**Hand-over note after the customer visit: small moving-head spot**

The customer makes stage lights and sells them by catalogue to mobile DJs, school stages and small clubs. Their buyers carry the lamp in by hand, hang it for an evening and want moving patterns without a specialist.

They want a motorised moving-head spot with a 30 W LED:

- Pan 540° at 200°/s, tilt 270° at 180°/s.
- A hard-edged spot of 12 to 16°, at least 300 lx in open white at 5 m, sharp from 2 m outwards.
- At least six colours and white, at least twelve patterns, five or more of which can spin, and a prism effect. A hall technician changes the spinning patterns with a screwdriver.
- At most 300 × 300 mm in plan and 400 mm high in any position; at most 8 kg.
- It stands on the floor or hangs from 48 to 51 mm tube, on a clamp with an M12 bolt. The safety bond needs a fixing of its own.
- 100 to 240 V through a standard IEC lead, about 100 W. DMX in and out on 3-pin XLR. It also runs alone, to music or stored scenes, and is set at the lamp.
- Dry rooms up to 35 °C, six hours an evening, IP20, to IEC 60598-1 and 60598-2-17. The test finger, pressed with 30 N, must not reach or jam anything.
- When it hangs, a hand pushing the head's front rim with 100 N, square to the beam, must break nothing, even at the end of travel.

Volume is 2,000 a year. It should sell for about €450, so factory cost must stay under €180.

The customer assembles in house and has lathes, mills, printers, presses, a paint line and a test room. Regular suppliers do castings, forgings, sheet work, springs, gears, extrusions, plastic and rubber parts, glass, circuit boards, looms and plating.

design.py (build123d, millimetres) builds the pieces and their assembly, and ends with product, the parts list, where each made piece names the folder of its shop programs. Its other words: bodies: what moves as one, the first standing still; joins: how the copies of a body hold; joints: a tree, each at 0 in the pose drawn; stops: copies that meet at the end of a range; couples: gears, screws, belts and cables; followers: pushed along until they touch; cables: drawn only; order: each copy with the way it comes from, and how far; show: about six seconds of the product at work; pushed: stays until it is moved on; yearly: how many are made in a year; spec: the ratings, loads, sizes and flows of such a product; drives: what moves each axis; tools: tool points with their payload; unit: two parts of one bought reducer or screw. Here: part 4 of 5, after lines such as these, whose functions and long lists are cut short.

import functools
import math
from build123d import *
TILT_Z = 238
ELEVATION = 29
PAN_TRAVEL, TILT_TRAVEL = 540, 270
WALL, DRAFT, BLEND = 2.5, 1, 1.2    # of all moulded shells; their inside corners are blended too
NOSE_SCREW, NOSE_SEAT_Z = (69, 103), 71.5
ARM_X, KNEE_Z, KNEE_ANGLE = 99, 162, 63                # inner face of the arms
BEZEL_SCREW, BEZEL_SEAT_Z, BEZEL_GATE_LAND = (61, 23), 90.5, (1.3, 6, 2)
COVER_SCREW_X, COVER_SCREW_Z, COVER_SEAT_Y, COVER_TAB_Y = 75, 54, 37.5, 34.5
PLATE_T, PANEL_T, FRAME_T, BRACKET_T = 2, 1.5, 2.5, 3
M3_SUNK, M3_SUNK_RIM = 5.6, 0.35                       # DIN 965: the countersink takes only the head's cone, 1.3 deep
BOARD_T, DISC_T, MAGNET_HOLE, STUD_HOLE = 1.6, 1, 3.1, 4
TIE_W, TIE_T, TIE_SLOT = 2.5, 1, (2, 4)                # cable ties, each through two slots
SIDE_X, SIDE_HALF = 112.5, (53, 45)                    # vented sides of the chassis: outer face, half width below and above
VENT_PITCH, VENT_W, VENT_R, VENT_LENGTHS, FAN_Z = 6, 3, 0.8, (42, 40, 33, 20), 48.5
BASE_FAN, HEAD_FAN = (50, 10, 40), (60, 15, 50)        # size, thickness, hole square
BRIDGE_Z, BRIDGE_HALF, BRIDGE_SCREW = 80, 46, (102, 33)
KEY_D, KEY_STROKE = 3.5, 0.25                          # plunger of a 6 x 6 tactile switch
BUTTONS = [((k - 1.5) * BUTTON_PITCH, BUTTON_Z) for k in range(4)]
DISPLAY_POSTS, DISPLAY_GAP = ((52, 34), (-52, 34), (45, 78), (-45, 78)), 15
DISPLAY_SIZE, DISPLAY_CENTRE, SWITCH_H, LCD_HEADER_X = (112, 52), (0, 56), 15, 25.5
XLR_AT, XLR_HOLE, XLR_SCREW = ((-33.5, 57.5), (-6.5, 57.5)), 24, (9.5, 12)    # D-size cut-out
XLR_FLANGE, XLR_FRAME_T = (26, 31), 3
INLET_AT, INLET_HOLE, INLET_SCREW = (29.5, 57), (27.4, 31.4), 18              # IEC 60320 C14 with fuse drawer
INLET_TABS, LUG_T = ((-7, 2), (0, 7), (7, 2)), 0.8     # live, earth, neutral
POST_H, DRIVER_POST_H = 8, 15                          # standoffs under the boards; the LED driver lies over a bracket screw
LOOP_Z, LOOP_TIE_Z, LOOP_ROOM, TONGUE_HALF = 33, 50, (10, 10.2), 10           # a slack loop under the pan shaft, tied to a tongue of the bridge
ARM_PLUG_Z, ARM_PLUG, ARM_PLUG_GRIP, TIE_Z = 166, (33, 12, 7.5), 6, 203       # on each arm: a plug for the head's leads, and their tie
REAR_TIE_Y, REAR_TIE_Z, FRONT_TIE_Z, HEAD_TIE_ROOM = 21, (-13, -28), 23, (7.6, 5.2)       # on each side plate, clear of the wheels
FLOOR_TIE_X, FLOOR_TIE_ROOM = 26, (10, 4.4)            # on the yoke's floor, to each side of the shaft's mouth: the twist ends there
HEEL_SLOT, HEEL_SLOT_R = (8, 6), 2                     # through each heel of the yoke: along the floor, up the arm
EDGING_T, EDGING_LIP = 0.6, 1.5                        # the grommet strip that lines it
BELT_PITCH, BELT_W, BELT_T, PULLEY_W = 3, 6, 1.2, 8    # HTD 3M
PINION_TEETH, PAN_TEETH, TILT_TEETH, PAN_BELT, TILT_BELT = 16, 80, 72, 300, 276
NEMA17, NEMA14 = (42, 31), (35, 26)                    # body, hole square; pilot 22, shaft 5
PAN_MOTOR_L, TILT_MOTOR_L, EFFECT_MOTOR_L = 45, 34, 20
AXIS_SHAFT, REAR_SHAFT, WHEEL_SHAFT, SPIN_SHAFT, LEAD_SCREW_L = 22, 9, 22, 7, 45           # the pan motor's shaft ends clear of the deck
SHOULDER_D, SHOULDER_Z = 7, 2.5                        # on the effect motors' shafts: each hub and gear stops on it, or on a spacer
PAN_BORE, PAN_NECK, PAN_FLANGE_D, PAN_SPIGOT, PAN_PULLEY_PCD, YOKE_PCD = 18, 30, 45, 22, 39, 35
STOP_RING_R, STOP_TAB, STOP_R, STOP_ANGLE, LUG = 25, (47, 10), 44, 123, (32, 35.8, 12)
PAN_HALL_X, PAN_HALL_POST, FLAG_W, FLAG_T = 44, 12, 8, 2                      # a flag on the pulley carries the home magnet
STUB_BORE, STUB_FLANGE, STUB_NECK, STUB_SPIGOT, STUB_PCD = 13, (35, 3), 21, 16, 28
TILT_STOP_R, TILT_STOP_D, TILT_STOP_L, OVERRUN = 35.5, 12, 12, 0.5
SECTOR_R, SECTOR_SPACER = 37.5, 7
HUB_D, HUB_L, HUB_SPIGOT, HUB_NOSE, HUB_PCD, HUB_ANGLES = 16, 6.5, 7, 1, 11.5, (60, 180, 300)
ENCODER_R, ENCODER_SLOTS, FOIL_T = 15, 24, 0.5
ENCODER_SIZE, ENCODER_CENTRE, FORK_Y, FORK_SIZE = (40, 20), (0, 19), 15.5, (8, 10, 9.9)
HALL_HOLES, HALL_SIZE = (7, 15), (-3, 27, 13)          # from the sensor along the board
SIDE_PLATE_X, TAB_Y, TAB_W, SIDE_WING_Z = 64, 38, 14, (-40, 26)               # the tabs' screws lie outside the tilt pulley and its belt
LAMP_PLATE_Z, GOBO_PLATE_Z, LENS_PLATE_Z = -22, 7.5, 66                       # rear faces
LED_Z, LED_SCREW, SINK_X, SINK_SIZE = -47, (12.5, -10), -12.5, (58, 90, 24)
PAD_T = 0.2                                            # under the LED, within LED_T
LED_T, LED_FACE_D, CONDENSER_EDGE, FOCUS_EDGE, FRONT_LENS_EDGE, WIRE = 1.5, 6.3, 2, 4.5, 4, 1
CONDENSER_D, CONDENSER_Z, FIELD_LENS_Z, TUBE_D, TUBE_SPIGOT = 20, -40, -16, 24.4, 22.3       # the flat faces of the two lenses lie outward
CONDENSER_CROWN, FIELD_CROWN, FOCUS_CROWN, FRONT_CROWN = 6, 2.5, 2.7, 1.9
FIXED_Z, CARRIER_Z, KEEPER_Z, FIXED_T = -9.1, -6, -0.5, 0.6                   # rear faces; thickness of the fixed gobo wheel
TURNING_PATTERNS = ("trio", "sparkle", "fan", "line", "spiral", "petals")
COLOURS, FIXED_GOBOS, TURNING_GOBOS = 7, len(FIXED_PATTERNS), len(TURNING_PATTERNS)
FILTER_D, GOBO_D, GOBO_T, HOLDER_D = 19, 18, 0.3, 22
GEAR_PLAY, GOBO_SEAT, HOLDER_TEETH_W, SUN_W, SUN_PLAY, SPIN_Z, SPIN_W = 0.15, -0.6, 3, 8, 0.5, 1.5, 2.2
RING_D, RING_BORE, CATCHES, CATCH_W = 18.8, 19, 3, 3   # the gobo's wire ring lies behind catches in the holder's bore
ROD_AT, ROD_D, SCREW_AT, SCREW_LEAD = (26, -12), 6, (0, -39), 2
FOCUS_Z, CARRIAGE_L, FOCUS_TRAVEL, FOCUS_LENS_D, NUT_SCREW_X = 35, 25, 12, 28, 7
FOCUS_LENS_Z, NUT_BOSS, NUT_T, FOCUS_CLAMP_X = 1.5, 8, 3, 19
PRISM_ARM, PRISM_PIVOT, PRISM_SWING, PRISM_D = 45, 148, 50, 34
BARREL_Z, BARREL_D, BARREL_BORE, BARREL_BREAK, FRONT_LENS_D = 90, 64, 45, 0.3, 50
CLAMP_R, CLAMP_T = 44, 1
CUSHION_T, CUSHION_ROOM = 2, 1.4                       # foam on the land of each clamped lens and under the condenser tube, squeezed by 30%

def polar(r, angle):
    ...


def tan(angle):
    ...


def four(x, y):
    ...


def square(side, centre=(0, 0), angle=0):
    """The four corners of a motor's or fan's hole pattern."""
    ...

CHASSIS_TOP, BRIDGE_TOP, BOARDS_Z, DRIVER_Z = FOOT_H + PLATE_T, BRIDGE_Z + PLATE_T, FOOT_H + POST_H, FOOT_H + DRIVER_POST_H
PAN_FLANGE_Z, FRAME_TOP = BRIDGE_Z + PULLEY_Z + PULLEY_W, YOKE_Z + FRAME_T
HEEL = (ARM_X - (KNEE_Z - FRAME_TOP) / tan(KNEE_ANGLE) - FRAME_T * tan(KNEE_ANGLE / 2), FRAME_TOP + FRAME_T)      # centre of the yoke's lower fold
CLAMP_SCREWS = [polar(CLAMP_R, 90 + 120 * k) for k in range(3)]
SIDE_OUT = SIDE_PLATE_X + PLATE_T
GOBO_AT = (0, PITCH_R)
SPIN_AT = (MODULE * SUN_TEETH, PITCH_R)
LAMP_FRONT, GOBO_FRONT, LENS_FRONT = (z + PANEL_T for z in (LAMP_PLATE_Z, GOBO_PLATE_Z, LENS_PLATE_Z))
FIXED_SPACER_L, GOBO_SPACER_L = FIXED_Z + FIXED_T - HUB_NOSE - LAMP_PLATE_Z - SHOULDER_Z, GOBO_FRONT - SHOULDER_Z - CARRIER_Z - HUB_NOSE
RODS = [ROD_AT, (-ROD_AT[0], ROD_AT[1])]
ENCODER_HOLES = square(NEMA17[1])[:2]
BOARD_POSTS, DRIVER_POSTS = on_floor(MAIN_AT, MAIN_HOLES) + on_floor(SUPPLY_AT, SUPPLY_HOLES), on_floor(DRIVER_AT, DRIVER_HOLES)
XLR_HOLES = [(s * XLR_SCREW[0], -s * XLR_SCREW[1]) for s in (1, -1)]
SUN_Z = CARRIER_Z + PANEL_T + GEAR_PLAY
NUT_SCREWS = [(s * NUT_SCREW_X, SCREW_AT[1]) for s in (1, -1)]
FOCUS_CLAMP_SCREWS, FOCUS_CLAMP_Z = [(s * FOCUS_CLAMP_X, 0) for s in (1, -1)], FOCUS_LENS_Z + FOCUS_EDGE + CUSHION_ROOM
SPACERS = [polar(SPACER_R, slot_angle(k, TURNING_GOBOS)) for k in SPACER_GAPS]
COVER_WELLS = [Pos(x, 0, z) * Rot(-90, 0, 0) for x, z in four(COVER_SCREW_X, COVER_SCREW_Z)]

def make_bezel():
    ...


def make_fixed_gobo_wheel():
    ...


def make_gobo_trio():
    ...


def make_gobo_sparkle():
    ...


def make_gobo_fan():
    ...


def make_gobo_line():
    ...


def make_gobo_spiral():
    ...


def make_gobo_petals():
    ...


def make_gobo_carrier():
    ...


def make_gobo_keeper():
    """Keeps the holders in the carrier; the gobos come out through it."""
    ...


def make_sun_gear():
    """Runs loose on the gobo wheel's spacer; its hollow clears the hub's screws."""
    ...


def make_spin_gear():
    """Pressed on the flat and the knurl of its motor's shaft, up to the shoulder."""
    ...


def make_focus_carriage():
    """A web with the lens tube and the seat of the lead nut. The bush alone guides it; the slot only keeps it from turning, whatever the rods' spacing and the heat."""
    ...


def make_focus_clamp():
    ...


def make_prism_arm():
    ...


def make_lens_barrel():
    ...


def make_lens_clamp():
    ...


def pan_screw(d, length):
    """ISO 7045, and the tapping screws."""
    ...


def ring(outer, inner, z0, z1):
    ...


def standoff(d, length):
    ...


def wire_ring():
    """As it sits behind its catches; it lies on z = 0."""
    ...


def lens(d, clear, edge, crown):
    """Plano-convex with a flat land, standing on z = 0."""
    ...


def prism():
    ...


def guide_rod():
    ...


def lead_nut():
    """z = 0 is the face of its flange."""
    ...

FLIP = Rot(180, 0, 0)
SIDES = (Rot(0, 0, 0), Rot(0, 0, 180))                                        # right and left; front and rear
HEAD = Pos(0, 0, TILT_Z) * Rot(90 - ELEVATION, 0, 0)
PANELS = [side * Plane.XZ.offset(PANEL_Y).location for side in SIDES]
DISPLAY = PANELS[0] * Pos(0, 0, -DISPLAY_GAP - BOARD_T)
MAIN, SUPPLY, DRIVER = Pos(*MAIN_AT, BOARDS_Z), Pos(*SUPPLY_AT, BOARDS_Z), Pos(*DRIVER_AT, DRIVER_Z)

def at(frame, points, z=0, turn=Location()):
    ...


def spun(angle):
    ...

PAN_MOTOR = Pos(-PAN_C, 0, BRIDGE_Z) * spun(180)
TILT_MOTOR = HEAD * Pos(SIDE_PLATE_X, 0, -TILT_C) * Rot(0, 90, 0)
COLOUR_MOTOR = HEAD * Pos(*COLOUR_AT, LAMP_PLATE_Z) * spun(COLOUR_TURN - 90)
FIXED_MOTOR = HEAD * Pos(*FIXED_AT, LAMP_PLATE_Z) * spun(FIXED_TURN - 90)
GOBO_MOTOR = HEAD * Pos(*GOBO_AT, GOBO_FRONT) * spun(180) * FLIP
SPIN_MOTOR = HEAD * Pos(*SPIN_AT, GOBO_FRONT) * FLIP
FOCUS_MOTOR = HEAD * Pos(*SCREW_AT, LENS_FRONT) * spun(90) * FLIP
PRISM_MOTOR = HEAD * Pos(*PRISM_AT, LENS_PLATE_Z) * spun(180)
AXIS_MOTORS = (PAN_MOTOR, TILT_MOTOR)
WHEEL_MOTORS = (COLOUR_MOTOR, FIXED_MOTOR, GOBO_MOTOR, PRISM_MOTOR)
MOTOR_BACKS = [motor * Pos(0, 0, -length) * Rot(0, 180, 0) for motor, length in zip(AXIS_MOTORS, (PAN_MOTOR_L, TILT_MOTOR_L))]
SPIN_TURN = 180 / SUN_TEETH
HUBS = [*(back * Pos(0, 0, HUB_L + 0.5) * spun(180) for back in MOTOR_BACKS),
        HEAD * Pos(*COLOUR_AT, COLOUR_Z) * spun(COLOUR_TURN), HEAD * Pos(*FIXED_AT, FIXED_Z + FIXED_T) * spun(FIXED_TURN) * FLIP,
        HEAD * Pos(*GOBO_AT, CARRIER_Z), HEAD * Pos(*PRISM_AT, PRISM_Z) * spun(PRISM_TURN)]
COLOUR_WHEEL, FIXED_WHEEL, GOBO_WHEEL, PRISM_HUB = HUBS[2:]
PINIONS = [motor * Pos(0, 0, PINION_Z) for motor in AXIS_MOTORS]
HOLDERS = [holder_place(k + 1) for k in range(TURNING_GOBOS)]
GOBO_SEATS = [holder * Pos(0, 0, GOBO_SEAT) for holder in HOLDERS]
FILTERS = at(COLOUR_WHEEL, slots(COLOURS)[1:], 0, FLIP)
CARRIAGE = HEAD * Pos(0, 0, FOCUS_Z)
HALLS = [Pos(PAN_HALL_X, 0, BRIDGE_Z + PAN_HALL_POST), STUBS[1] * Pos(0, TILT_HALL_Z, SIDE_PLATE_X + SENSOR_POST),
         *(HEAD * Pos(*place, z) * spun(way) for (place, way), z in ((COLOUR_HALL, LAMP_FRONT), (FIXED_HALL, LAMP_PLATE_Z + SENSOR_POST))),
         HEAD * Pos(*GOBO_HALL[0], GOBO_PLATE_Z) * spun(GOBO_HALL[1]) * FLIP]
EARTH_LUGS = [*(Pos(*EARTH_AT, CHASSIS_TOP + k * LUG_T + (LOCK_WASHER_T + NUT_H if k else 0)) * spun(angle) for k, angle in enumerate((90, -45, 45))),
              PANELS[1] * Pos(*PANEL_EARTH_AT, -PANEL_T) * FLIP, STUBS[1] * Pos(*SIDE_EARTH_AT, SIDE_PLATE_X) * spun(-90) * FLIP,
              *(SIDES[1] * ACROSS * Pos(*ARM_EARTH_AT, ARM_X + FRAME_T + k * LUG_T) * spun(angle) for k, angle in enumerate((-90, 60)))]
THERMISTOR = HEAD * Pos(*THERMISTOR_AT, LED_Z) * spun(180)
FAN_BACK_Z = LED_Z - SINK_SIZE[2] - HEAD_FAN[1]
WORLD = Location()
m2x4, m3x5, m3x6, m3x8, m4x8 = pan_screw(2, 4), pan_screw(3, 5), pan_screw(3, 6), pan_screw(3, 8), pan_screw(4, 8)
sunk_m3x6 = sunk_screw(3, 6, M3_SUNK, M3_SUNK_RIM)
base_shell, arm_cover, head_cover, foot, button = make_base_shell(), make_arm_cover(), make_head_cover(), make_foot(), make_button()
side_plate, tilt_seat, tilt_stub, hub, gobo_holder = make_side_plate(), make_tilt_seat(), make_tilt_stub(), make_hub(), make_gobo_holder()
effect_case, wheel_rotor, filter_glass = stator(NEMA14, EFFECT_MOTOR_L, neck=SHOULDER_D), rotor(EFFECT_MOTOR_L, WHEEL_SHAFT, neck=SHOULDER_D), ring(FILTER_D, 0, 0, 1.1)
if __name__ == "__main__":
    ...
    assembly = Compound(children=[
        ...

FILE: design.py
        FILTERS[1] * filter_glass,  # Orange filter-1
        FILTERS[2] * filter_glass,  # Yellow filter-1
        FILTERS[3] * filter_glass,  # Green filter-1
        FILTERS[4] * filter_glass,  # Cyan filter-1
        FILTERS[5] * filter_glass,  # Blue filter-1
        FILTERS[6] * filter_glass,  # Magenta filter-1
        FIXED_MOTOR * Pos(0, 0, SHOULDER_Z) * ring(SHOULDER_D, 5.1, 0, FIXED_SPACER_L),  # Fixed wheel spacer-1
        FIXED_WHEEL * make_fixed_gobo_wheel(),  # Fixed gobo wheel-1
        GOBO_MOTOR * Pos(0, 0, SHOULDER_Z) * ring(SHOULDER_D, 5.1, 0, GOBO_SPACER_L),  # Gobo wheel spacer-1
        GOBO_WHEEL * make_gobo_carrier(),  # Gobo carrier-1
        GOBO_WHEEL * Pos(0, 0, KEEPER_Z - CARRIER_Z) * make_gobo_keeper(),  # Gobo keeper-1
        *[p * standoff(3, 5) for p in at(GOBO_WHEEL, SPACERS, PANEL_T)],  # Keeper post
        *[p * sunk_m3x6 for p in at(GOBO_WHEEL, SPACERS, 0, FLIP)],  # Keeper screw
        *[p * gobo_holder for p in HOLDERS],  # Gobo holder
        GOBO_SEATS[0] * make_gobo_trio(),  # Gobo trio-1
        GOBO_SEATS[1] * make_gobo_sparkle(),  # Gobo sparkle-1
        GOBO_SEATS[2] * make_gobo_fan(),  # Gobo fan-1
        GOBO_SEATS[3] * make_gobo_line(),  # Gobo line-1
        GOBO_SEATS[4] * make_gobo_spiral(),  # Gobo spiral-1
        GOBO_SEATS[5] * make_gobo_petals(),  # Gobo petals-1
        *[p * Pos(0, 0, GOBO_T) * wire_ring() for p in GOBO_SEATS],  # Gobo ring
        HEAD * Pos(*GOBO_AT, SUN_Z) * make_sun_gear(),  # Sun gear-1
        HEAD * Pos(*SPIN_AT, SPIN_Z) * spun(SPIN_TURN) * make_spin_gear(),  # Spin gear-1
        *[p * guide_rod() for p in at(HEAD, RODS, GOBO_FRONT)],  # Guide rod
        *[p * m3x6 for p in at(HEAD, RODS, GOBO_PLATE_Z, FLIP) + at(HEAD, RODS, LENS_FRONT)],  # Rod screw
        CARRIAGE * make_focus_carriage(),  # Focus carriage-1
        CARRIAGE * Pos(0, 0, FOCUS_LENS_Z) * lens(FOCUS_LENS_D, FOCUS_LENS_D - 2.4, FOCUS_EDGE, FOCUS_CROWN),  # Focus lens-1
        CARRIAGE * ring(FOCUS_LENS_D, FOCUS_LENS_D - 2.8, FOCUS_CLAMP_Z - CUSHION_T, FOCUS_CLAMP_Z),  # Focus cushion-1
        CARRIAGE * Pos(0, 0, FOCUS_CLAMP_Z) * make_focus_clamp(),  # Focus clamp-1
        *[p * pan_screw(2.2, 6.5) for p in at(CARRIAGE, FOCUS_CLAMP_SCREWS, FOCUS_CLAMP_Z + FOIL_T)],  # Focus clamp screw
        CARRIAGE * Pos(*SCREW_AT) * lead_nut(),  # Lead nut-1
        *[p * pan_screw(2.2, 9.5) for p in at(CARRIAGE, NUT_SCREWS, -NUT_T, FLIP)],  # Nut screw
        PRISM_HUB * make_prism_arm(),  # Prism arm-1
        PRISM_HUB * Pos(0, -PRISM_ARM, PANEL_T) * prism(),  # Prism-1
        # head shells
        *[HEAD * side * head_cover for side in SIDES],  # Head cover
        *[HEAD * side * well * Pos(0, 0, COVER_SEAT_Y) * m3x8 for side in SIDES for well in COVER_WELLS],  # Cover screw
        HEAD * make_bezel(),  # Bezel-1
        *[p * standoff(4, BEZEL_SEAT_Z - WALL - LENS_PLATE_Z) for p in at(HEAD, four(*BEZEL_SCREW), LENS_PLATE_Z)],  # Bezel post
        *[p * m4x8 for p in at(HEAD, four(*BEZEL_SCREW), BEZEL_SEAT_Z)],  # Bezel screw
        HEAD * make_lens_barrel(),  # Lens barrel-1
        HEAD * Pos(0, 0, BARREL_Z) * lens(FRONT_LENS_D, BARREL_BORE - 1, FRONT_LENS_EDGE, FRONT_CROWN),  # Front lens-1
        HEAD * Pos(0, 0, BARREL_Z + FRONT_LENS_EDGE + CUSHION_ROOM) * ring(FRONT_LENS_D, BARREL_BORE, -CUSHION_T, 0),  # Lens cushion-1
        HEAD * Pos(0, 0, BARREL_Z - CLAMP_T) * make_lens_clamp(),  # Lens clamp-1
        *[p * pan_screw(2.9, 9.5) for p in at(HEAD, CLAMP_SCREWS, BARREL_Z - CLAMP_T, FLIP)],  # Clamp screw
    ])


# ================================================================ cables
# each lead in the base: the straight run out of its first plug, its corners, the run into its last plug
ROUTE = {"live": (4, 12), "neutral": (4, 5), "earth": (22, 12), "24 V": (19, 20), "dimmer": (17, 10), "panel earth": (6, 10), "DMX 1": (22, 10), "DMX 2": (22, 7), "DMX 3": (22, 5),
         "display": (10, 10), "base fan": (6, 3), "pan": (9, 2), "pan encoder": (16, (-80, -45, 42), 8), "pan home": (20, (65, -58, 78), (79, -50, 95), 8)}
# each lead in the head: its tie (rear -1, front 1), its column and layer there, its corners, the run into its plug
HEAD_ROUTE = {"tilt home": (1, -1, 0, (-57, -20, 36), (-56, -38, 34), 11), "prism": (1, -1, 1, 10.5), "head earth": (1, 0, 0, 3),
              "gobo home": (1, 1, 0, (-59, 17, 33), (-60, 17, 4), 6),
              "colour home": (-1, -1, 0, (-54, 2, -34), (-55, -55, -33), (-59, -59, -21), 8), "colour": (-1, -1, 1, 12), "thermistor": (-1, 0, 1, 8), "head fan": (-1, 0, 0, 16),
              "fixed home": (-1, -1, 0, (54, 2, -34), (56, -54, -34), (64, -55, -25), 6), "fixed gobo": (-1, -1, 1, 12), "LED": (-1, 0, 1, 10),
              "tilt": (-1, 1, 0, (48, 42, -56), 14), "tilt encoder": (-1, 1, 1, (36, 36, -50), 10),
              "focus": (1, -1, 0, (48, -30, 56), 12), "gobo spin": (1, 0, 1, 10), "gobo wheel": (1, 1, 0, (56, 44, 34), 13)}
BEND, WIRE_PITCH = 3.7, 2.4                            # radius in diameters; spacing in the harness
POWER, SIGNAL = 2.2, 1.6                               # room for one lead; a sheathed sensor cable of three or four cores
BLACK_WIRE, RED_WIRE, BLUE_WIRE, WHITE_WIRE = "black rubber", "#b3261e plastic", "#2a56b8 plastic", "white plastic"
GREY_WIRE, BROWN_WIRE, EARTH_WIRE = "#8d9094 plastic", "#6b4226 plastic", "#6fae2d plastic"
# leads: the diameter of a core, and the finish of each; only the earth is green
MOTOR_LEAD, LED_LEAD, THIN_PAIR = (0.9, [BLACK_WIRE, WHITE_WIRE, RED_WIRE, BLUE_WIRE]), (1.1, [RED_WIRE, BLACK_WIRE]), (0.8, [RED_WIRE, BLACK_WIRE])
SENSOR_LEAD, EARTH_LEAD = (SIGNAL, [GREY_WIRE]), (POWER, [EARTH_WIRE])
SOCKET_H, SIDE_SOCKET_Z = 6, BOARD_T + 1.5
DRIVER_PITCH, MOTOR_ROW, SENSOR_ROW = 17, -23, 24
MOTOR_SOCKETS = ("pan", "prism", "colour", "gobo wheel", "gobo spin", "fixed gobo", "tilt", "focus")
SOCKETS = {**{name: ((k - 3.5) * DRIVER_PITCH + math.copysign(1.5, k - 3.5), MOTOR_ROW) for k, name in enumerate(MOTOR_SOCKETS)},      # on the main board
           **{name: (x, SENSOR_ROW) for name, x in (("pan encoder", -64), ("head fan", -53), ("gobo home", -44), ("thermistor", -35), ("tilt home", -26), ("colour home", -16),
                                                    ("fixed home", 16), ("tilt encoder", 27), ("DMX", 38), ("pan home", 48), ("dimmer", 61))},
           "display": (-75, 0), "supply": (74, 8), "base fan": (75, -8)}
DISPLAY_SOCKET = (-30, 77)
HARNESS_X, HARNESS_HEEL, PIN_PITCH = 108, 86, 4        # up the arm; turn into the arm; spacing of the leads in an arm's plug
HARNESS_RISE, HARNESS_ARCH, HARNESS_PART = LOOP_ROOM[1] / 2 - BRIDGE_HALF - PLATE_T, 60, 24       # up the bridge's tongue; over to the sockets; beside the tongue
STUB_TURN_X, TIE_RUN = 57, {-1: (-4.5, -37), 1: (18.5, 32.5)}                 # turn out of a stub; straight through the rear and the front ties
TO_X, TO_Y = Rot(0, 90, 0), Rot(-90, 0, 0)


def socket(name):
    return MAIN * Pos(*SOCKETS[name], BOARD_T + SOCKET_H)


def motor_plug(motor, frame=NEMA14, length=EFFECT_MOTOR_L):
    return motor * Pos(0, frame[0] / 2 + 5, 4 - length) * TO_Y


def hall_plug(k):
    return HALLS[k] * Pos(HALL_SIZE[1], 0, SIDE_SOCKET_Z) * TO_X


def encoder_plug(k):
    return MOTOR_BACKS[k] * Pos(0, ENCODER_CENTRE[1] + ENCODER_SIZE[1] / 2, SIDE_SOCKET_Z) * TO_Y


def barrel(lug):
    return lug * Pos(12, 0, 1.7) * TO_X


def corners(body, frame, *points):
    return [(body, (frame * Pos(*p)).position) for p in points]


def mouth(body, plug, run):
    """Where a lead leaves its plug, and its first corner."""
    return corners(body, plug, (0, 0, 0), (0, 0, run))


def core(d, finish, way, aside):
    """One core along straight runs, rounded at each corner; it keeps its place beside the middle of its lead."""
    runs = [(b - a).normalized() for (_, a), (_, b) in zip(way, way[1:])]
    stations = [(way[0][0], way[0][1] + aside, runs[0])]
    for (body, corner), before, after in zip(way[1:], runs, runs[1:]):
        turn = before.get_angle(after)
        reach, was = BEND * (d + 2 * aside.length) * tan(turn / 2), aside
        aside = aside.rotate(Axis((0, 0, 0), before.cross(after)), turn) if turn > 0.1 else aside
        stations += [(body, corner - before * reach + was, before), (body, corner + after * reach + aside, after)] if reach > 0.3 else [(body, corner + aside, after)]
    stations.append((way[-1][0], way[-1][1] + aside, runs[-1]))
    return {"d": d, "finish": finish, "through": [[body, [round(v, 2) for v in p], [round(v, 4) for v in to]] for body, p, to in stations]}


def cores(lead, start, way):
    """The cores of a lead, touching each other round its middle."""
    d, finishes = lead
    count = len(finishes)
    r = d / 2 / math.sin(math.pi / count) if count > 1 else 0
    return [core(d, finish, way, (start * Pos(*polar(r, 360 * k / count))).position - start.position) for k, finish in enumerate(finishes)]


def in_base(lead, start, route, end):
    first, *between, last = route
    return cores(lead, start, mouth("base", start, first) + corners("base", WORLD, *between) + mouth("base", end, last)[::-1])


def ribbon(d, finishes, start, route, end, across=(1, 0)):
    """Cores side by side, from one row of pins to another."""
    places = [((len(finishes) - 1) / 2 - k) * d for k in range(len(finishes))]
    return [c for finish, s in zip(finishes, places) for c in in_base((d, [finish]), start * Pos(Vector(across) * s), route, end * Pos(s, 0))]


def to_head(lead, lane, row, start, name, end, lead_in=None):
    """One of the 4 x 4 leads in the pan shaft; lanes 0 and 1 go up the left arm, 2 and 3 up the right. Each is parted at the arm's plug, the earth at its stud.
    They twist along the bores, between two ties. At an end of pan the corner leads need 3 more length, which the free loop of 80 under the shaft gives up."""
    x, y = (lane - 1.5) * WIRE_PITCH, (row - 1.5) * WIRE_PITCH
    side, layer = math.copysign(1, x), abs(x) - WIRE_PITCH
    rise, low, under = HARNESS_RISE - y, LOOP_Z - y, FRAME_TOP + POWER * (1 - layer / WIRE_PITCH)
    arch = HARNESS_ARCH + WIRE_PITCH * ((layer < 0) + 2 * (row < 2))
    way = mouth("base", start, lead_in[0]) + corners("base", WORLD, *lead_in[1:]) if lead_in else mouth("base", start, arch - start.position.Z)
    if abs(start.position.Y - rise) > 10:
        way += corners("base", WORLD, (math.copysign(HARNESS_PART, start.position.X), rise, arch))
    way += corners("base", WORLD, (x, rise, arch), (x, rise, low + 3), (x, y, low))
    heel, arm = HARNESS_HEEL + layer * tan(KNEE_ANGLE / 2), HARNESS_X + layer
    if lead is EARTH_LEAD:
        (pin, pin_run), (plug, plug_run), in_line = (barrel(EARTH_LUGS[5]), 30), (barrel(EARTH_LUGS[6]), 5), TILT_Z - 12
    else:
        seat = Pos(side * (ARM_X + FRAME_T + ARM_PLUG[2] / 2), (2 * row + (layer > 0) - 3.5) * PIN_PITCH, ARM_PLUG_Z)
        (pin, pin_run), (plug, plug_run), in_line = (seat * FLIP, 12), (seat * Pos(0, 0, 2 * ARM_PLUG[1] - ARM_PLUG_GRIP - 1), 3.5), TIE_Z - 4.5
    way += corners("yoke", WORLD, (x, y, under), (side * (FLOOR_TIE_X + TIE_W), y, under), (side * (HEEL[0] - HEEL_SLOT[0]), y, under + EDGING_T + 0.1),
                   (side * heel, y, under), (side * (heel + 8), y, under + 8 * tan(KNEE_ANGLE))) + mouth("yoke", pin, pin_run)[::-1]
    tie, column, level, *between, last = HEAD_ROUTE[name]
    tied = side * (SIDE_PLATE_X - 0.2 - (level + 0.5) * WIRE_PITCH), REAR_TIE_Y * (tie < 0) + column * WIRE_PITCH
    on = mouth("yoke", plug, plug_run) + corners("yoke", WORLD, (side * arm, y, in_line), (side * arm, y, TILT_Z + layer))
    on += corners("head", HEAD, (side * (SIDE_OUT + 6), y, layer), (side * STUB_TURN_X, y, layer), *((*tied, z) for z in TIE_RUN[tie]), *between)
    return cores(lead, start, way) + cores(lead, plug, on + mouth("head", end, last)[::-1])


LIVE_TAB, EARTH_TAB, NEUTRAL_TAB = (PANELS[1] * Pos(*INLET_AT) * Pos(x, y, -24) * FLIP for x, y in INLET_TABS)
DMX_IN, DMX_OUT = (PANELS[1] * Pos(*place, -23) * FLIP for place in XLR_AT)
PAIR, TRIO = [RED_WIRE, BLACK_WIRE], [RED_WIRE, BLACK_WIRE, BLUE_WIRE]
# XLR pins 1 (common), 2 (data minus) and 3 (data plus, the offset one) of the input; the output is its mirror image. Each goes to the board's pad of the same number.
DMX_PINS, DMX_WIRES, SOCKET_PITCH = ((-4.1, 0), (4.1, 0), (0, 4.1)), (BLACK_WIRE, BLUE_WIRE, RED_WIRE), 1.5
CABLES = [
    *in_base((POWER, [BROWN_WIRE]), LIVE_TAB, ROUTE["live"], SUPPLY * Pos(-45, -4, BOARD_T + 10)),
    *in_base((POWER, [BLUE_WIRE]), NEUTRAL_TAB, ROUTE["neutral"], SUPPLY * Pos(-45, 4, BOARD_T + 10)),
    *in_base(EARTH_LEAD, EARTH_TAB, ROUTE["earth"], barrel(EARTH_LUGS[0])),
    *in_base(EARTH_LEAD, barrel(EARTH_LUGS[2]), ROUTE["panel earth"], barrel(EARTH_LUGS[3])),
    *ribbon(POWER, PAIR, SUPPLY * Pos(45, 0, BOARD_T + 10), ROUTE["24 V"], socket("supply") * Pos(0, 0, 3)),
    *ribbon(1.6, TRIO, socket("dimmer"), ROUTE["dimmer"], DRIVER * Pos(10, -16, BOARD_T + 8)),
    *(c for pin, (finish, (x, y)) in enumerate(zip(DMX_WIRES, DMX_PINS), 1)
      for c in in_base((1, [finish]), DMX_IN * Pos(x, y + 0.5), ROUTE[f"DMX {pin}"], socket("DMX") * Pos((pin - 2) * SOCKET_PITCH, 0))),
    *(c for finish, (x, y), run in zip(DMX_WIRES, DMX_PINS, (6, 4, 8)) for c in in_base((1, [finish]), DMX_IN * Pos(x, y - 0.5), (run, run), DMX_OUT * Pos(-x, y - 0.5))),
    *ribbon(2.6, [GREY_WIRE] * 2, socket("display"), ROUTE["display"], DISPLAY * Pos(*DISPLAY_SOCKET, -SOCKET_H) * FLIP, (0, 1)),       # seven cores each
    *ribbon(1.2, PAIR, socket("base fan"), ROUTE["base fan"], Pos(SIDE_X - PLATE_T - BASE_FAN[1] / 2, -BASE_FAN[0] / 2, FAN_Z) * TO_Y * FLIP),
    *in_base(MOTOR_LEAD, socket("pan"), ROUTE["pan"], motor_plug(PAN_MOTOR, NEMA17, PAN_MOTOR_L)),
    *in_base(SENSOR_LEAD, socket("pan encoder"), ROUTE["pan encoder"], encoder_plug(0)),
    *in_base(SENSOR_LEAD, socket("pan home"), ROUTE["pan home"], hall_plug(0)),
    *to_head(SENSOR_LEAD, 0, 0, socket("tilt home"), "tilt home", hall_plug(1)),
    *to_head(MOTOR_LEAD, 0, 1, socket("prism"), "prism", motor_plug(PRISM_MOTOR)),
    *to_head(SENSOR_LEAD, 0, 3, socket("gobo home"), "gobo home", hall_plug(4)),
    *to_head(EARTH_LEAD, 0, 2, barrel(EARTH_LUGS[1]), "head earth", barrel(EARTH_LUGS[4]), (8, (-58, 27, 40), (-38, 20, 60))),
    *to_head(SENSOR_LEAD, 1, 0, socket("colour home"), "colour home", hall_plug(2)),
    *to_head(MOTOR_LEAD, 1, 1, socket("colour"), "colour", motor_plug(COLOUR_MOTOR)),
    *to_head(THIN_PAIR, 1, 2, socket("thermistor"), "thermistor", barrel(THERMISTOR)),
    *to_head(THIN_PAIR, 1, 3, socket("head fan"), "head fan", HEAD * Pos(SINK_X - HEAD_FAN[0] / 2, 15, FAN_BACK_Z + HEAD_FAN[1] / 2) * TO_X * FLIP),
    *to_head(MOTOR_LEAD, 2, 0, socket("fixed gobo"), "fixed gobo", motor_plug(FIXED_MOTOR)),
    *to_head(MOTOR_LEAD, 2, 1, socket("tilt"), "tilt", motor_plug(TILT_MOTOR, NEMA17, TILT_MOTOR_L)),
    *to_head(SENSOR_LEAD, 2, 2, socket("tilt encoder"), "tilt encoder", encoder_plug(1)),
    *to_head(LED_LEAD, 2, 3, DRIVER * Pos(-10, -16, BOARD_T + 8), "LED", HEAD * Pos(14, 10, LED_Z + LED_T + POWER / 2) * TO_X),
    *to_head(SENSOR_LEAD, 3, 0, socket("fixed home"), "fixed home", hall_plug(3)),
    *to_head(MOTOR_LEAD, 3, 1, socket("focus"), "focus", motor_plug(FOCUS_MOTOR)),
    *to_head(MOTOR_LEAD, 3, 2, socket("gobo spin"), "gobo spin", motor_plug(SPIN_MOTOR)),
    *to_head(MOTOR_LEAD, 3, 3, socket("gobo wheel"), "gobo wheel", motor_plug(GOBO_MOTOR))]

# ================================================================ product
def copies(name, first, last=None):
    """Copies first to last of a piece; with one number, that many."""
    return [f"{name}-{k}" for k in (range(first, last + 1) if last else range(1, first + 1))]


def one(*names):
    return [f"{name}-1" for name in names]


def point(frame, x=0, y=0, z=0):
    return [round(v, 3) for v in (frame * Pos(x, y, z)).position]


def heading(frame, x=0, y=0, z=1):
    return [round(v, 6) for v in ((frame * Pos(x, y, z)).position - frame.position).normalized()]


def made(name, material, finish):
    return name, {"folder": name.lower().replace(" ", "_"), "material": material, "finish": finish}


def bought(name, what, finish=None, **more):
    return name, {"bought": what, **({"finish": finish} if finish else {}), **more}


def tapped(d, points, z0, z1, male=False):
    return [{"male": male, "d": d, "pitch": {3: 0.5, 4: 0.7, 5: 0.8}[d], "from": [x, y, z0], "to": [x, y, z1]} for x, y in points]


def motor(names, what, grams, frame, length=0):
    threads = tapped(3, square(frame[1]), 0, -5.5) + (tapped(3, ENCODER_HOLES, -length, 5.5 - length) if length else [])
    return [bought(names[0], what, "dark grey paint", material="steel", grams=round(0.8 * grams), threads=threads), bought(names[1], what, "steel", material="steel", grams=round(0.2 * grams))]


def pillar(name, d, length, stud):
    return bought(name, f"hexagon pillar M{d} x {length:g}, {'male' if stud else 'female'}-female", "brass", material="brass",
                  threads=tapped(d, [(0, 0)], 0, -stud or 9, bool(stud)) + tapped(d, [(0, 0)], length, length - 9))


def glass(name, what, finish="clear"):
    return bought(name, what, finish, material="glass")


BLACK, COAT, SHEET, YOKE_STEEL, ALUMINIUM = "#262628 plastic", "#202022 paint", "steel DC01", "mild steel S235", "aluminium 6061-T6"
FILTER_TINTS = {"Red": "#d8232a", "Orange": "#f07f1a", "Yellow": "#f2d51e", "Green": "#27a849", "Cyan": "#22b8d4", "Blue": "#2340c8", "Magenta": "#c62a9a"}
GOBOS = [f"Gobo {name}" for name in TURNING_PATTERNS]
FOCUS_UNIT = "lead screw stepper NEMA 14 x 20, 24 V 0.5 A 0.05 N m, screw Tr5 x 2 x 45, with flanged nut"
# Screws in metal have a locking patch, unless a lock nut or a toothed washer holds them; where they lie on plastics, it is a kind that doesn't craze them.
# The screws of the boards on the chassis and of the two belt motors have sockets: a ball-ended key reaches them under the bridge, under the yoke and past the belts.
FASTENERS = {"ISO7045 M2x4": ("Hub screw",), "ISO7045 M3x5": ("Effect motor screw",),
             "ISO7045 M3x6": ("Panel screw", "Display screw", "Encoder screw", "Hall screw", "Tab screw", "Lens plate screw", "LED screw", "Pillar screw", "Rod screw"),
             "ISO7045 M3x8": ("Pulley screw", "Seat screw", "Cover screw", "Socket screw"), "ISO7045 M3x16": ("Sector screw",),
             "ISO7045 M4x8": ("Bridge screw", "Shell screw", "Shell pillar screw", "Yoke screw", "Floor screw", "Arm screw", "Bezel screw"), "ISO7045 M4x10": ("Foot screw",),
             "ISO4762 M3x6": ("Board screw", "Axis motor screw"), "ISO4762 M3x40": ("Head fan screw",), "ISO4762 M4x5": ("Stop screw",), "ISO4762 M5x10": ("Stop post screw",),
             "ISO7380 M6x10": ("Bracket screw",), "ISO4026 M3x4": ("Pinion set screw",), "ISO4026 M3x5": ("Hub set screw",),
             "TAPPING 2.2x6.5": ("Focus clamp screw",), "TAPPING 2.2x9.5": ("Nut screw",), "TAPPING 2.9x9.5": ("Clamp screw",),
             "CLINCH M3": ("Panel nut", "Hall nut", "Tab nut", "Lens plate nut", "Cover nut"), "CLINCH M4": ("Foot nut", "Bridge nut", "Stop nut"), "CLINCH M6": ("Bracket nut",),
             "ISO4032 M4": ("Earth nut",), "ISO10511 M3": ("Socket nut",), "ISO10511 M4": ("Housing nut",), "ISO7089 M4": ("Foot washer",), "ISO2338 3x8": ("Housing dowel",),
             "STUD M4x8": ("Short earth stud",), "STUD M4x12": ("Earth stud",), "STUD M4x15": ("Housing stud",),
             "STANDOFF M3x5": ("Keeper post", "Sensor post"), f"STANDOFF M3x{POST_H}": ("Board post",), f"STANDOFF M3x{DISPLAY_GAP}": ("Display post", "Driver post"),
             f"STANDOFF M3x{PAN_HALL_POST}": ("Bridge post",), "STANDOFF M4x6": ("Arm post",), "STANDOFF M4x8": ("Floor post",), "STANDOFF M4x22": ("Bezel post",)}
BLACK_SCREWS = ("Shell screw", "Arm screw", "Bezel screw", "Cover screw", "Floor screw", "Socket screw")
PIECES = dict([
    made("Base shell", "ABS V0", BLACK), made("Arm cover", "ABS", BLACK), made("Floor cover", "ABS", BLACK), made("Head cover", "PC-ABS", BLACK), made("Bezel", "PC-ABS", BLACK),
    made("Foot", "rubber", "black rubber"), made("Button", "ABS", "#d4d6d8 plastic"),
    *(made(name, SHEET, COAT) for name in ("Chassis", "Clamp pocket", "Front panel", "Rear panel", "Hanging bracket", "Safety eye")), made("Yoke frame", YOKE_STEEL, COAT),
    *(made(name, SHEET, "zinc steel") for name in ("Bridge", "Stop ring", "Stop sector")),
    *(made(name, SHEET, "blackened steel") for name in ("Side plate", "Lamp plate", "Gobo plate", "Lens plate", "Lens clamp")),
    made("Pan housing", "aluminium A380", "aluminium"), made("Heat sink", "aluminium 6063-T6", "aluminium"), made("Hub", "brass C360", "brass"),
    *(made(name, "free-cutting steel 11SMnPb30", "blackened steel") for name in ("Pan shaft", "Tilt stub")),
    *(made(name, ALUMINIUM, "aluminium") for name in ("Bearing spacer", "Inner spacer", "Tilt seat", "Condenser tube", "Lens barrel")),
    *(made(name, "PA6-GF30", "black plastic") for name in ("Pan pulley", "Tilt pulley")), made("Gobo holder", "PPS-GF40", "black plastic"),
    made("Sun gear", "acetal (POM)", "white plastic"), made("Spin gear", "PBT-GF30", "black plastic"), made("Focus carriage", "acetal (POM)", "black plastic"),
    *(made(name, "aluminium 5052-H32", "aluminium") for name in ("Colour wheel", "Prism arm")),
    *(made(name, "stainless steel 304", "stainless steel") for name in ("Encoder disc", "Fixed gobo wheel", "Gobo carrier", "Gobo keeper", "Focus clamp", *GOBOS)),
    *(made(name, "FR4", "green plastic") for name in ("Main board", "Display board", "Encoder board", "Hall board")),
    *(bought(name, size, "blackened steel" if name in BLACK_SCREWS else None) for size, names in FASTENERS.items() for name in names),
    bought("Ear nut", "square weld nut DIN 928 M4", "zinc steel", material="steel", threads=tapped(4, [(0, 0)], 0, 3.5)),
    bought("Earth washer", "toothed lock washer DIN 6798 A 4.3", "zinc steel", material="spring steel"), bought("Panel washer", "toothed lock washer DIN 6798 A 3.2", "zinc steel", material="spring steel"),
    *(bought(f"{joint} liner", f"flanged cable bush with rounded mouth, for a hole of {bore}", "black plastic", material="PA6") for joint, bore in (("Pan", PAN_BORE), ("Tilt", STUB_BORE))),
    *(bought(name, f"cable tie {TIE_W} x 100", "black plastic", material="PA6", flexible=True) for name in ("Loop tie", "Floor tie", "Head tie")),
    bought("Heel grommet", f"grommet strip, U-section for sheet {FRAME_T}, self-adhesive, cut to 60", "black plastic", material="PA6", flexible=True),
    bought("Arm socket", "wire-to-wire connector, 30 poles at 2, 2 A, keyed shroud with pins", "white plastic", material="PA6", grams=3),
    bought("Arm plug", "crimp plug, 30 poles at 2, 2 A, keyed, friction lock", "white plastic", material="PA6", grams=2),
    bought("Harness tie", "self-adhesive cable tie mount 12 x 12 with tie 2.5", "black plastic", material="PA6"),
    bought("Thermal pad", f"graphite thermal pad {PAD_T}", "dark grey plastic", material="graphite", grams=0.3),
    bought("Magnet", "MAGNET 3x2"),
    *(bought(f"{joint} bearing {side}", f"BEARING {number}") for joint, number in (("Pan", 6005), ("Tilt", 6003)) for side in ("outer", "inner")),
    bought("Pan circlip", "circlip DIN 471 25 x 1.2", "blackened steel", material="spring steel", flexible=True),
    bought("Tilt circlip", "circlip DIN 471 17 x 1", "blackened steel", material="spring steel", flexible=True),
    bought("Gobo ring", f"gobo retaining clip, wire {WIRE}, 20 free, for a bore of {RING_BORE}", "steel", material="spring steel", flexible=True),
    bought("Base fan screw", "countersunk self-tapping fan screw 4.8 x 10, cross recess", "zinc steel", material="steel",
           threads=[{"male": True, "d": 4.8, "pitch": -1.6, "from": [0, 0, -1.4], "to": [0, 0, -10]}]),
    *(bought(name, "countersunk screw DIN 965 M3 x 6, cross recess", "zinc steel", material="steel", threads=tapped(3, [(0, 0)], -1.3, M3_SUNK_RIM - 6, True))
      for name in ("Keeper screw", "Stub screw")),
    *(bought(f"{name} wheel spacer", f"shaft spacer {SHOULDER_D} h9 x {length:g}, bore 5.1", "brass", material="brass") for name, length in (("Fixed", FIXED_SPACER_L), ("Gobo", GOBO_SPACER_L))),
    pillar("Shell pillar", 4, NOSE_SEAT_Z - WALL - CHASSIS_TOP, 0), pillar("Sink pillar", 3, LAMP_PLATE_Z - LED_Z, 6),
    bought("Earth lug", "crimp ring terminal M4", "tin", material="copper"),
    *motor(("Pan motor", "Pan rotor"), f"stepper motor NEMA 17 x 45, 24 V 1.25 A 0.24 N m, double shaft, {AXIS_SHAFT} in front", 300, NEMA17, PAN_MOTOR_L),
    *motor(("Tilt motor", "Tilt rotor"), f"stepper motor NEMA 17 x 34, 24 V 1.2 A 0.22 N m, double shaft, {AXIS_SHAFT} in front", 220, NEMA17, TILT_MOTOR_L),
    *motor(("Wheel motor", "Wheel rotor"), "stepper motor NEMA 14 x 20, 24 V 0.5 A 0.05 N m, shaft 22 with shoulder", 100, NEMA14),
    *motor(("Spin motor", "Spin rotor"), "stepper motor NEMA 14 x 20, 24 V 0.5 A 0.05 N m, shaft 7 with shoulder, knurled", 100, NEMA14),
    *motor(("Focus motor", "Lead screw"), FOCUS_UNIT, 105, NEMA14), bought("Lead nut", FOCUS_UNIT, "brass", material="brass", grams=5),
    bought("Pinion", f"timing pulley HTD 3M, {PINION_TEETH} teeth, bore 5", "aluminium", material="aluminium", threads=[{"male": False, "d": 3, "pitch": 0.5, "from": [6.5, 0, HUB_L / 2], "to": [2.5, 0, HUB_L / 2]}]),
    bought("Pan belt", f"timing belt HTD {PAN_BELT}-3M-{BELT_W}", "black rubber", material="rubber"), bought("Tilt belt", f"timing belt HTD {TILT_BELT}-3M-{BELT_W}", "black rubber", material="rubber"),
    bought("Stop post", f"round spacer {TILT_STOP_D} x {TILT_STOP_L}, tapped M5", "zinc steel", material="steel", threads=tapped(5, [(0, 0)], 0, TILT_STOP_L)),
    bought("Sector spacer", f"round spacer 5 x {SECTOR_SPACER}, bore 3.2", "zinc steel", material="steel"),
    bought("Guide rod", f"hardened ground shaft {ROD_D} h6 x {LENS_PLATE_Z - GOBO_FRONT:g}, ends tapped M3", "steel", material="hardened shaft steel",
           threads=tapped(3, [(0, 0)], 0, 8) + tapped(3, [(0, 0)], LENS_PLATE_Z - GOBO_FRONT, LENS_PLATE_Z - GOBO_FRONT - 8)),
    bought("Power supply", "open-frame power supply 100-240 V to 24 V 120 W, 2 x 4 inch, fused", "#c9b24a plastic", material="FR4", grams=150),
    bought("LED driver", "constant-current LED driver module 24 V to 0.9 A 36 V, PWM dimming, off while its input is low", "green plastic", material="FR4", grams=55),
    bought("LED", f"COB LED 30 W 34 V 0.9 A 2600 lm, face {LED_FACE_D}, on metal-core board", "#f4e27a plastic", material="aluminium", grams=5),
    bought("Thermistor", "NTC thermistor 10k in ring lug M3", "tin", material="copper", grams=1),
    bought("Base fan", "fan 50 x 10, 24 V 1 W", "black plastic", material="PBT-GF30", grams=20), bought("Head fan", "fan 60 x 15, 24 V 2 W", "black plastic", material="PBT-GF30", grams=40),
    bought("LCD", "character LCD module 8 x 2, 5 V, blue backlight", "#3b4fc4 plastic", material="glass", grams=18),
    *(bought(name, f"tactile switch 6 x 6 x {SWITCH_H}, 50 mA, with return dome", "black plastic", material="PA6", grams=0.2) for name in ("Key switch", "Key plunger")),
    bought("Optical fork", "two-channel optical fork sensor 5 V, side slot", "black plastic", material="PC", grams=1),

    bought("DMX input", "XLR panel socket 3-pin male, D size", "black plastic", material="PA6", grams=15),
    bought("DMX output", "XLR panel socket 3-pin female, D size", "black plastic", material="PA6", grams=18),
    bought("Socket frame", "D-size mounting frame with two M3 threads", "black plastic", material="zinc", threads=tapped(3, XLR_HOLES, 0, -XLR_FRAME_T)),
    bought("Mains inlet", "IEC 60320 C14 mains inlet 250 V 10 A with fuse T2A", "black plastic", material="PA6-GF30 V0", grams=16),
    *(bought(name, f"silicone foam washer {d} x {t}", "black rubber", material="foam")
      for name, d, t in (("Focus cushion", FOCUS_LENS_D, CUSHION_T), ("Lens cushion", FRONT_LENS_D, CUSHION_T))),
    bought("Tube cushion", f"silicone foam washer {TUBE_D} x {CUSHION_T}, self-adhesive", "black rubber", material="foam"),
    glass("Condenser lens", "plano-convex lens 20, f 18"), glass("Field lens", "plano-convex lens 20, f 35"),
    glass("Focus lens", "achromatic lens 28, f 60"), glass("Front lens", "plano-convex lens 50, f 250"),
    glass("Prism", "three-facet prism 34"), *(glass(f"{name} filter", f"dichroic filter {FILTER_D} x 1.1, {name.lower()}", f"{tint} plastic") for name, tint in FILTER_TINTS.items())])


def hub_set(k):
    """Hub k with its screws."""
    return [f"Hub-{k}", f"Hub set screw-{k}", *copies("Hub screw", 3 * k - 2, 3 * k)]


def pinion_set(k):
    return [f"Pinion-{k}", f"Pinion set screw-{k}", f"Encoder disc-{k}", *hub_set(k)]


FILTER_COPIES = one(*(f"{name} filter" for name in FILTER_TINTS))
BODIES = {
    "base": one("Chassis"),
    **{f"key {k}": [f"Button-{k}", f"Key plunger-{k}"] for k in range(1, len(BUTTONS) + 1)},
    "stop ring": one("Stop ring"),
    "pan rotor": one("Pan rotor") + pinion_set(1),
    "yoke": [*one("Yoke frame", "Pan shaft", "Inner spacer", "Pan circlip", "Pan pulley", "Floor cover", "Tilt pulley", "Stop sector"),
             "Short earth stud-3", *copies("Earth lug", 6, 7), "Earth washer-5", "Earth nut-5",
             *(c for name, count in (("Pan bearing inner", 2), ("Pulley screw", 7), ("Yoke screw", 4), ("Floor post", 4), ("Floor screw", 4), ("Arm cover", 2), ("Arm screw", 4), ("Arm post", 4),
                                     ("Tilt seat", 2), ("Seat screw", 6), ("Tilt bearing outer", 2), ("Sector screw", 3), ("Sector spacer", 3), ("Harness tie", 2),
                                     ("Floor tie", 2), ("Heel grommet", 2),
                                     ("Pan liner", 2), ("Magnet", 2), ("Arm socket", 2), ("Arm plug", 2)) for c in copies(name, count))],
    "head": [*one("Lamp plate", "Gobo plate", "Lens plate", "Tilt belt", "Tilt motor", "Stop post", "Stop post screw", "Heat sink", "Thermal pad", "LED", "Thermistor", "Head fan", "Condenser tube",
                  "Tube cushion", "Condenser lens", "Field lens", "Spin motor", "Focus motor", "Bezel", "Lens barrel", "Lens cushion", "Front lens", "Lens clamp"),
             "Short earth stud-2", "Earth lug-5", "Earth washer-4", "Earth nut-4", "Encoder board-2", "Optical fork-2", *copies("Encoder screw", 3, 4), *copies("Axis motor screw", 5, 8),
             *copies("Hall board", 2, 5), *copies("Hall screw", 3, 10),
             *(c for name, count in (("Side plate", 2), ("Tilt bearing inner", 2), ("Tilt stub", 2), ("Tilt liner", 4), ("Stub screw", 8), ("Tilt circlip", 2), ("Tab screw", 8), ("Lens plate screw", 4),
                                     ("LED screw", 3), ("Sink pillar", 3), ("Pillar screw", 3), ("Head fan screw", 4), ("Wheel motor", 4), ("Effect motor screw", 24), ("Guide rod", 2),
                                     ("Rod screw", 4), ("Head cover", 2), ("Cover screw", 8), ("Bezel post", 4), ("Bezel screw", 4), ("Clamp screw", 3),
                                     ("Sensor post", 4), ("Hall nut", 4), ("Tab nut", 8), ("Lens plate nut", 4), ("Cover nut", 8), ("Head tie", 6)) for c in copies(name, count))],
    "tilt rotor": one("Tilt rotor") + pinion_set(2),
    "colour wheel": ["Wheel rotor-1", "Colour wheel-1", "Magnet-3", *hub_set(3), *FILTER_COPIES],
    "fixed gobo wheel": ["Wheel rotor-2", *one("Fixed gobo wheel", "Fixed wheel spacer"), "Magnet-4", *hub_set(4)],
    "gobo wheel": ["Wheel rotor-3", *one("Gobo carrier", "Gobo keeper", "Gobo wheel spacer"), "Magnet-5", *hub_set(5), *copies("Keeper post", 3), *copies("Keeper screw", 3)],
    "sun": one("Sun gear"),
    "spin rotor": one("Spin rotor", "Spin gear"),
    **{f"gobo {k}": [f"Gobo holder-{k}", f"{name}-1", f"Gobo ring-{k}"] for k, name in enumerate(GOBOS, 1)},
    "focus carriage": one("Focus carriage", "Focus lens", "Focus cushion", "Focus clamp", "Lead nut") + copies("Nut screw", 2) + copies("Focus clamp screw", 2),
    "focus rotor": one("Lead screw"),
    "prism arm": ["Wheel rotor-4", *one("Prism arm", "Prism"), *hub_set(6)]}

FLOOR_POSTS = copies("Board post", len(BOARD_POSTS)) + copies("Driver post", len(DRIVER_POSTS))
PRESSED = {"Chassis-1": [*FLOOR_POSTS, *copies("Bracket nut", 4), *copies("Foot nut", 4), *copies("Bridge nut", 4), "Earth stud-1"],
           "Bridge-1": copies("Bridge post", 2) + copies("Housing stud", 4) + copies("Stop nut", 2),
           "Front panel-1": copies("Display post", 4) + copies("Panel nut", 3, 4), "Rear panel-1": [*copies("Panel nut", 2), "Short earth stud-1"],
           "Yoke frame-1": [*copies("Floor post", 4), *copies("Arm post", 4), "Short earth stud-3"],
           "Side plate-1": copies("Cover nut", 4) + copies("Lens plate nut", 2),
           "Side plate-2": [*copies("Cover nut", 5, 8), *copies("Lens plate nut", 3, 4), *copies("Sensor post", 2), "Short earth stud-2"],
           "Lamp plate-1": copies("Tab nut", 2) + copies("Tab nut", 5, 6) + copies("Hall nut", 2) + copies("Sensor post", 3, 4),
           "Gobo plate-1": copies("Tab nut", 3, 4) + copies("Tab nut", 7, 8) + copies("Hall nut", 3, 4),
           "Lens plate-1": copies("Bezel post", 4), "Gobo keeper-1": copies("Keeper post", 3), "Spin rotor-1": one("Spin gear"),
           "Pan housing-1": copies("Housing dowel", 2) + copies("Pan bearing outer", 2), "Pan shaft-1": copies("Pan bearing inner", 2),
           "Arm socket-1": ["Arm plug-1"], "Arm socket-2": ["Arm plug-2"]}
JOINS = [
    *([c, host, "press"] for host, names in PRESSED.items() for c in names),
    *([c, "Bridge-1", "weld"] for c in copies("Ear nut", 4)),
    ["Clamp pocket-1", "Chassis-1", "weld"],      # six spot welds round its flange
    *([c, "Pan shaft-1", "glue"] for c in copies("Pan liner", 2)), *([c, f"Tilt stub-{k}", "glue"] for k in (1, 2) for c in copies("Tilt liner", 2 * k - 1, 2 * k)),
    *([c, "Yoke frame-1", "glue"] for c in copies("Harness tie", 2) + copies("Arm socket", 2) + copies("Heel grommet", 2)),
    *([c, "Yoke frame-1", "tie"] for c in copies("Floor tie", 2)),
    ["Loop tie-1", "Bridge-1", "tie"], *([c, f"Side plate-{k}", "tie"] for k in (1, 2) for c in copies("Head tie", 3 * k - 2, 3 * k)),
    *([f"Tilt bearing {side}-{k}", f"{host}-{k}", "press"] for side, host in (("outer", "Tilt seat"), ("inner", "Tilt stub")) for k in (1, 2)),
    ["Pan circlip-1", "Pan shaft-1", "snap"], *([f"Tilt circlip-{k}", f"Tilt stub-{k}", "snap"] for k in (1, 2)),
    *([c, "Display board-1", "solder"] for c in ("LCD-1", *copies("Key switch", 4))), *([f"Optical fork-{k}", f"Encoder board-{k}", "solder"] for k in (1, 2)),
    *([f"Magnet-{k}", host, "glue"] for k, host in enumerate(one("Pan pulley", "Stop sector", "Colour wheel", "Fixed gobo wheel", "Gobo keeper"), 1)),
    *([c, "Colour wheel-1", "glue"] for c in FILTER_COPIES), ["Prism-1", "Prism arm-1", "glue"],
    *([f"Gobo ring-{k + 1}", f"Gobo holder-{k + 1}", "snap"] for k in range(TURNING_GOBOS)),
    *([c, "Condenser tube-1", "glue"] for c in one("Condenser lens", "Field lens")), ["Tube cushion-1", "LED-1", "glue"]]

UP, DOWN, RIGHT, LEFT, FRONT, REAR = [0, 0, 1], [0, 0, -1], [1, 0, 0], [-1, 0, 0], [0, -1, 0], [0, 1, 0]
AHEAD, ASTERN, CROWN, KEEL = heading(HEAD), heading(HEAD, z=-1), heading(HEAD, 0, 1, 0), heading(HEAD, 0, -1, 0)


def hinge(name, on, moves, frame, axis=None, **more):
    return {"name": name, "type": "hinge", "on": on, "moves": moves, "at": point(frame), "axis": axis or heading(frame), **more}


RING_TRAVEL = STOP_ANGLE - math.degrees(math.asin((STOP_TAB[1] / 2 + 3.5) / STOP_R))
JOINTS = [
    hinge("pan", "base", "yoke", Pos(0, 0, BRIDGE_Z), range=[-PAN_TRAVEL / 2, PAN_TRAVEL / 2]),
    hinge("pan rotor", "base", "pan rotor", PAN_MOTOR),
    hinge("stop ring", "base", "stop ring", Pos(0, 0, BRIDGE_TOP), range=[-round(RING_TRAVEL, 1), round(RING_TRAVEL, 1)]),
    hinge("tilt", "yoke", "head", HEAD, LEFT, range=[90 - ELEVATION - TILT_TRAVEL / 2, 90 - ELEVATION + TILT_TRAVEL / 2]),
    hinge("tilt rotor", "head", "tilt rotor", TILT_MOTOR),
    hinge("colour", "head", "colour wheel", COLOUR_WHEEL), hinge("fixed gobo", "head", "fixed gobo wheel", FIXED_WHEEL, AHEAD),
    hinge("gobo wheel", "head", "gobo wheel", GOBO_WHEEL), hinge("gobo spin", "head", "sun", GOBO_WHEEL), hinge("spin rotor", "head", "spin rotor", SPIN_MOTOR, AHEAD),
    *(hinge(f"gobo {k}", "gobo wheel", f"gobo {k}", place) for k, place in enumerate(HOLDERS, 1)),
    {"name": "focus", "type": "slide", "on": "head", "moves": "focus carriage", "at": point(CARRIAGE, *ROD_AT), "axis": AHEAD, "range": [-FOCUS_TRAVEL / 2, FOCUS_TRAVEL / 2]},
    hinge("focus rotor", "head", "focus rotor", FOCUS_MOTOR, AHEAD),
    hinge("prism", "head", "prism arm", PRISM_HUB, range=[-PRISM_SWING, 0]),
    *({"name": f"key {k}", "type": "slide", "on": "base", "moves": f"key {k}", "at": point(DISPLAY, *place, BOARD_T + 2), "axis": REAR, "range": [0, KEY_STROKE], "holds_by": "hand"}
      for k, place in enumerate(BUTTONS, 1))]


def put(names, way=None, travel=120, **more):
    return {"put": [names] if isinstance(names, str) else names, **({"from": way, "travel": travel} if way else {}), **more}


def behind(names, way, out):
    """Nuts that go into the inner face of a flange: off their holes, then out sideways."""
    return put(names, path=[[4 * v for v in way], [150 * v for v in out]])


def earth(k, lugs, way):
    return [*(put(f"Earth lug-{n}", way) for n in lugs), put(f"Earth washer-{k}", way), put(f"Earth nut-{k}", way)]


def group(name, steps, way, travel=200):
    return [{"group": name, "steps": steps}, put(f"@{name}", way, travel)]


def on_hub(k, piece, more=()):
    """A disc on hub k, built aside."""
    return [put(f"Hub-{k}"), put(piece, heading(HUBS[k - 1])), put(copies("Hub screw", 3 * k - 2, 3 * k), heading(HUBS[k - 1])), *more]


def lock(k):
    return put(f"Hub set screw-{k}", heading(HUBS[k - 1], 1, 0, 0))


def axis_motor(k, name, way):
    """Motor and encoder of pan (1) or tilt (2), then its screws and pinion."""
    back, front = heading(MOTOR_BACKS[k - 1]), heading(AXIS_MOTORS[k - 1])
    steps = [put(one(f"{name} motor", f"{name} rotor")), *group(f"{name} encoder disc", on_hub(k, f"Encoder disc-{k}"), back), lock(k),
             *group(f"{name} encoder board", [put(f"Encoder board-{k}"), put(f"Optical fork-{k}", back)], heading(MOTOR_BACKS[k - 1], 0, 1, 0)),
             put(copies("Encoder screw", 2 * k - 1, 2 * k), back)]
    return [*group(f"{name} drive", steps, way), put(copies("Axis motor screw", 4 * k - 3, 4 * k), front), put(f"Pinion-{k}", front),
            put(f"Pinion set screw-{k}", heading(PINIONS[k - 1], 1, 0, 0))]


def effect_motor(k, parts, frame):
    return [put(parts, heading(frame, z=-1)), put(copies("Effect motor screw", 4 * k - 3, 4 * k), heading(frame))]


def wheel_motor(k):
    return effect_motor(k, [f"Wheel motor-{k}", f"Wheel rotor-{k}"], WHEEL_MOTORS[k - 1])


def hall(k, way):
    return [put(f"Hall board-{k}", way), put(copies("Hall screw", 2 * k - 1, 2 * k), way)]


def bearing(joint, k, way):
    return put([f"{joint} bearing outer-{k}", f"{joint} bearing inner-{k}"], way)


def side_frame(k, outward, inward, ears):
    """A side plate with its nuts and its stub."""
    return [put(f"Side plate-{k}"), *(behind(copies("Cover nut", 4 * k - 3 + 2 * n, 4 * k - 2 + 2 * n), way, outward) for n, way in enumerate(ears)),
            behind(copies("Lens plate nut", 2 * k - 1, 2 * k), ASTERN, outward),
            *group(f"stub {k}", [put(f"Tilt stub-{k}"), put(f"Tilt liner-{2 * k - 1}", outward), put(f"Tilt liner-{2 * k}", inward)], outward),
            put(copies("Stub screw", 4 * k - 3, 4 * k), inward)]


def tab_nuts(first, out):
    return [behind(copies("Tab nut", k, k + 1), way, out) for k, way in ((first, LEFT), (first + 4, RIGHT))]


FRONT_PANEL = [put("Front panel-1"), put(copies("Display post", 4), FRONT), behind(copies("Panel nut", 3, 4), UP, REAR),
               *group("display", [put("Display board-1"), put("LCD-1", FRONT), *(put([f"Key switch-{k}", f"Key plunger-{k}"], FRONT) for k in range(1, len(BUTTONS) + 1)),
                                  put(copies("Button", 4), FRONT)], REAR), put(copies("Display screw", 4), REAR)]
REAR_PANEL = [put("Rear panel-1"), put("Short earth stud-1", REAR), put(copies("Panel nut", 2), UP), *earth(3, [4], FRONT),
              put(one("DMX input", "DMX output", "Mains inlet"), REAR), put(copies("Socket frame", 2), FRONT), put(copies("Socket screw", 6), REAR), put(copies("Socket nut", 2), FRONT)]
PAN_UNIT = [put("Bridge-1"), put(copies("Ear nut", 4), DOWN), put(copies("Bridge post", 2) + copies("Stop nut", 2), DOWN), put(copies("Housing stud", 4), UP), put(copies("Stop screw", 2), UP),
            *group("pan bearings", [put("Pan housing-1"), put(copies("Housing dowel", 2), UP), bearing("Pan", 1, UP), put("Bearing spacer-1", UP), put("Inner spacer-1", UP),
                                    bearing("Pan", 2, UP)], DOWN),
            put(copies("Housing nut", 4), DOWN), put("Stop ring-1", UP), *hall(1, UP),
            *group("pan shaft", [put("Pan shaft-1"), put("Pan liner-1", UP), put("Pan liner-2", DOWN), put("Pan pulley-1", DOWN), put(copies("Pulley screw", 4), DOWN), put("Magnet-1", UP)], UP),
            put("Pan circlip-1", DOWN),      # the shaft is pressed in against a sleeve under the lower inner ring
            *axis_motor(1, "Pan", DOWN), put("Pan belt-1", in_place="wound")]      # an endless belt, laid on with the motor slid in
LIGHT_ENGINE = [put("Heat sink-1"), put("Thermal pad-1", AHEAD), put(one("LED", "Thermistor"), AHEAD), put(copies("LED screw", 3), AHEAD), put(copies("Sink pillar", 3), AHEAD),
                put("Tube cushion-1", AHEAD), put("Head fan-1", ASTERN), put(copies("Head fan screw", 4), ASTERN)]
LAMP_MODULE = [put("Lamp plate-1"), *tab_nuts(1, ASTERN), put(copies("Hall nut", 2) + copies("Sensor post", 3, 4), ASTERN), *wheel_motor(1), *wheel_motor(2), *hall(3, AHEAD), *hall(4, AHEAD),
               *group("condenser", [put("Condenser tube-1"), put("Condenser lens-1", ASTERN), put("Field lens-1", AHEAD)], ASTERN),
               *group("light engine", LIGHT_ENGINE, ASTERN), put(copies("Pillar screw", 3), AHEAD),
               *group("colour wheel", on_hub(3, "Colour wheel-1", [put([*FILTER_COPIES, "Magnet-3"], ASTERN)]), AHEAD), lock(3),
               put("Fixed wheel spacer-1", AHEAD), *group("fixed gobo wheel", on_hub(4, "Fixed gobo wheel-1", [put("Magnet-4", ASTERN)]), AHEAD), lock(4)]
GOBO_SET = on_hub(5, "Gobo carrier-1", [put(copies("Gobo holder", TURNING_GOBOS), AHEAD), put(one(*GOBOS), AHEAD), put(copies("Gobo ring", TURNING_GOBOS), AHEAD),
                                        *group("keeper", [put("Gobo keeper-1"), put([*copies("Keeper post", 3), "Magnet-5"], AHEAD)], AHEAD), put(copies("Keeper screw", 3), ASTERN)])
FOCUS_SET = [put("Focus carriage-1"), put("Focus lens-1", AHEAD), put("Focus cushion-1", AHEAD), put("Focus clamp-1", AHEAD), put(copies("Focus clamp screw", 2), AHEAD),
             put("Lead nut-1", ASTERN), put(copies("Nut screw", 2), ASTERN)]
LENS_MODULE = [put("Lens plate-1"), put(copies("Bezel post", 4), ASTERN), *wheel_motor(4), *effect_motor(6, one("Focus motor", "Lead screw"), FOCUS_MOTOR),
               *group("prism", on_hub(6, "Prism arm-1", [put("Prism-1", AHEAD)]), AHEAD), lock(6)]
GOBO_MODULE = [put("Gobo plate-1"), *tab_nuts(3, AHEAD), put(copies("Hall nut", 3, 4), AHEAD),
               *wheel_motor(3), *effect_motor(5, one("Spin motor", "Spin rotor"), SPIN_MOTOR), *hall(5, ASTERN),
               put("Spin gear-1", ASTERN), put("Gobo wheel spacer-1", ASTERN), put("Sun gear-1", ASTERN),
               *group("gobo wheel", GOBO_SET, ASTERN), lock(5),
               *group("focus", FOCUS_SET, AHEAD), put(copies("Guide rod", 2), AHEAD), *group("lens module", LENS_MODULE, AHEAD),
               put(copies("Rod screw", 3, 4), AHEAD), put(copies("Rod screw", 2), ASTERN)]      # the rods are screwed fast last, when carriage and lead screw have lined them up
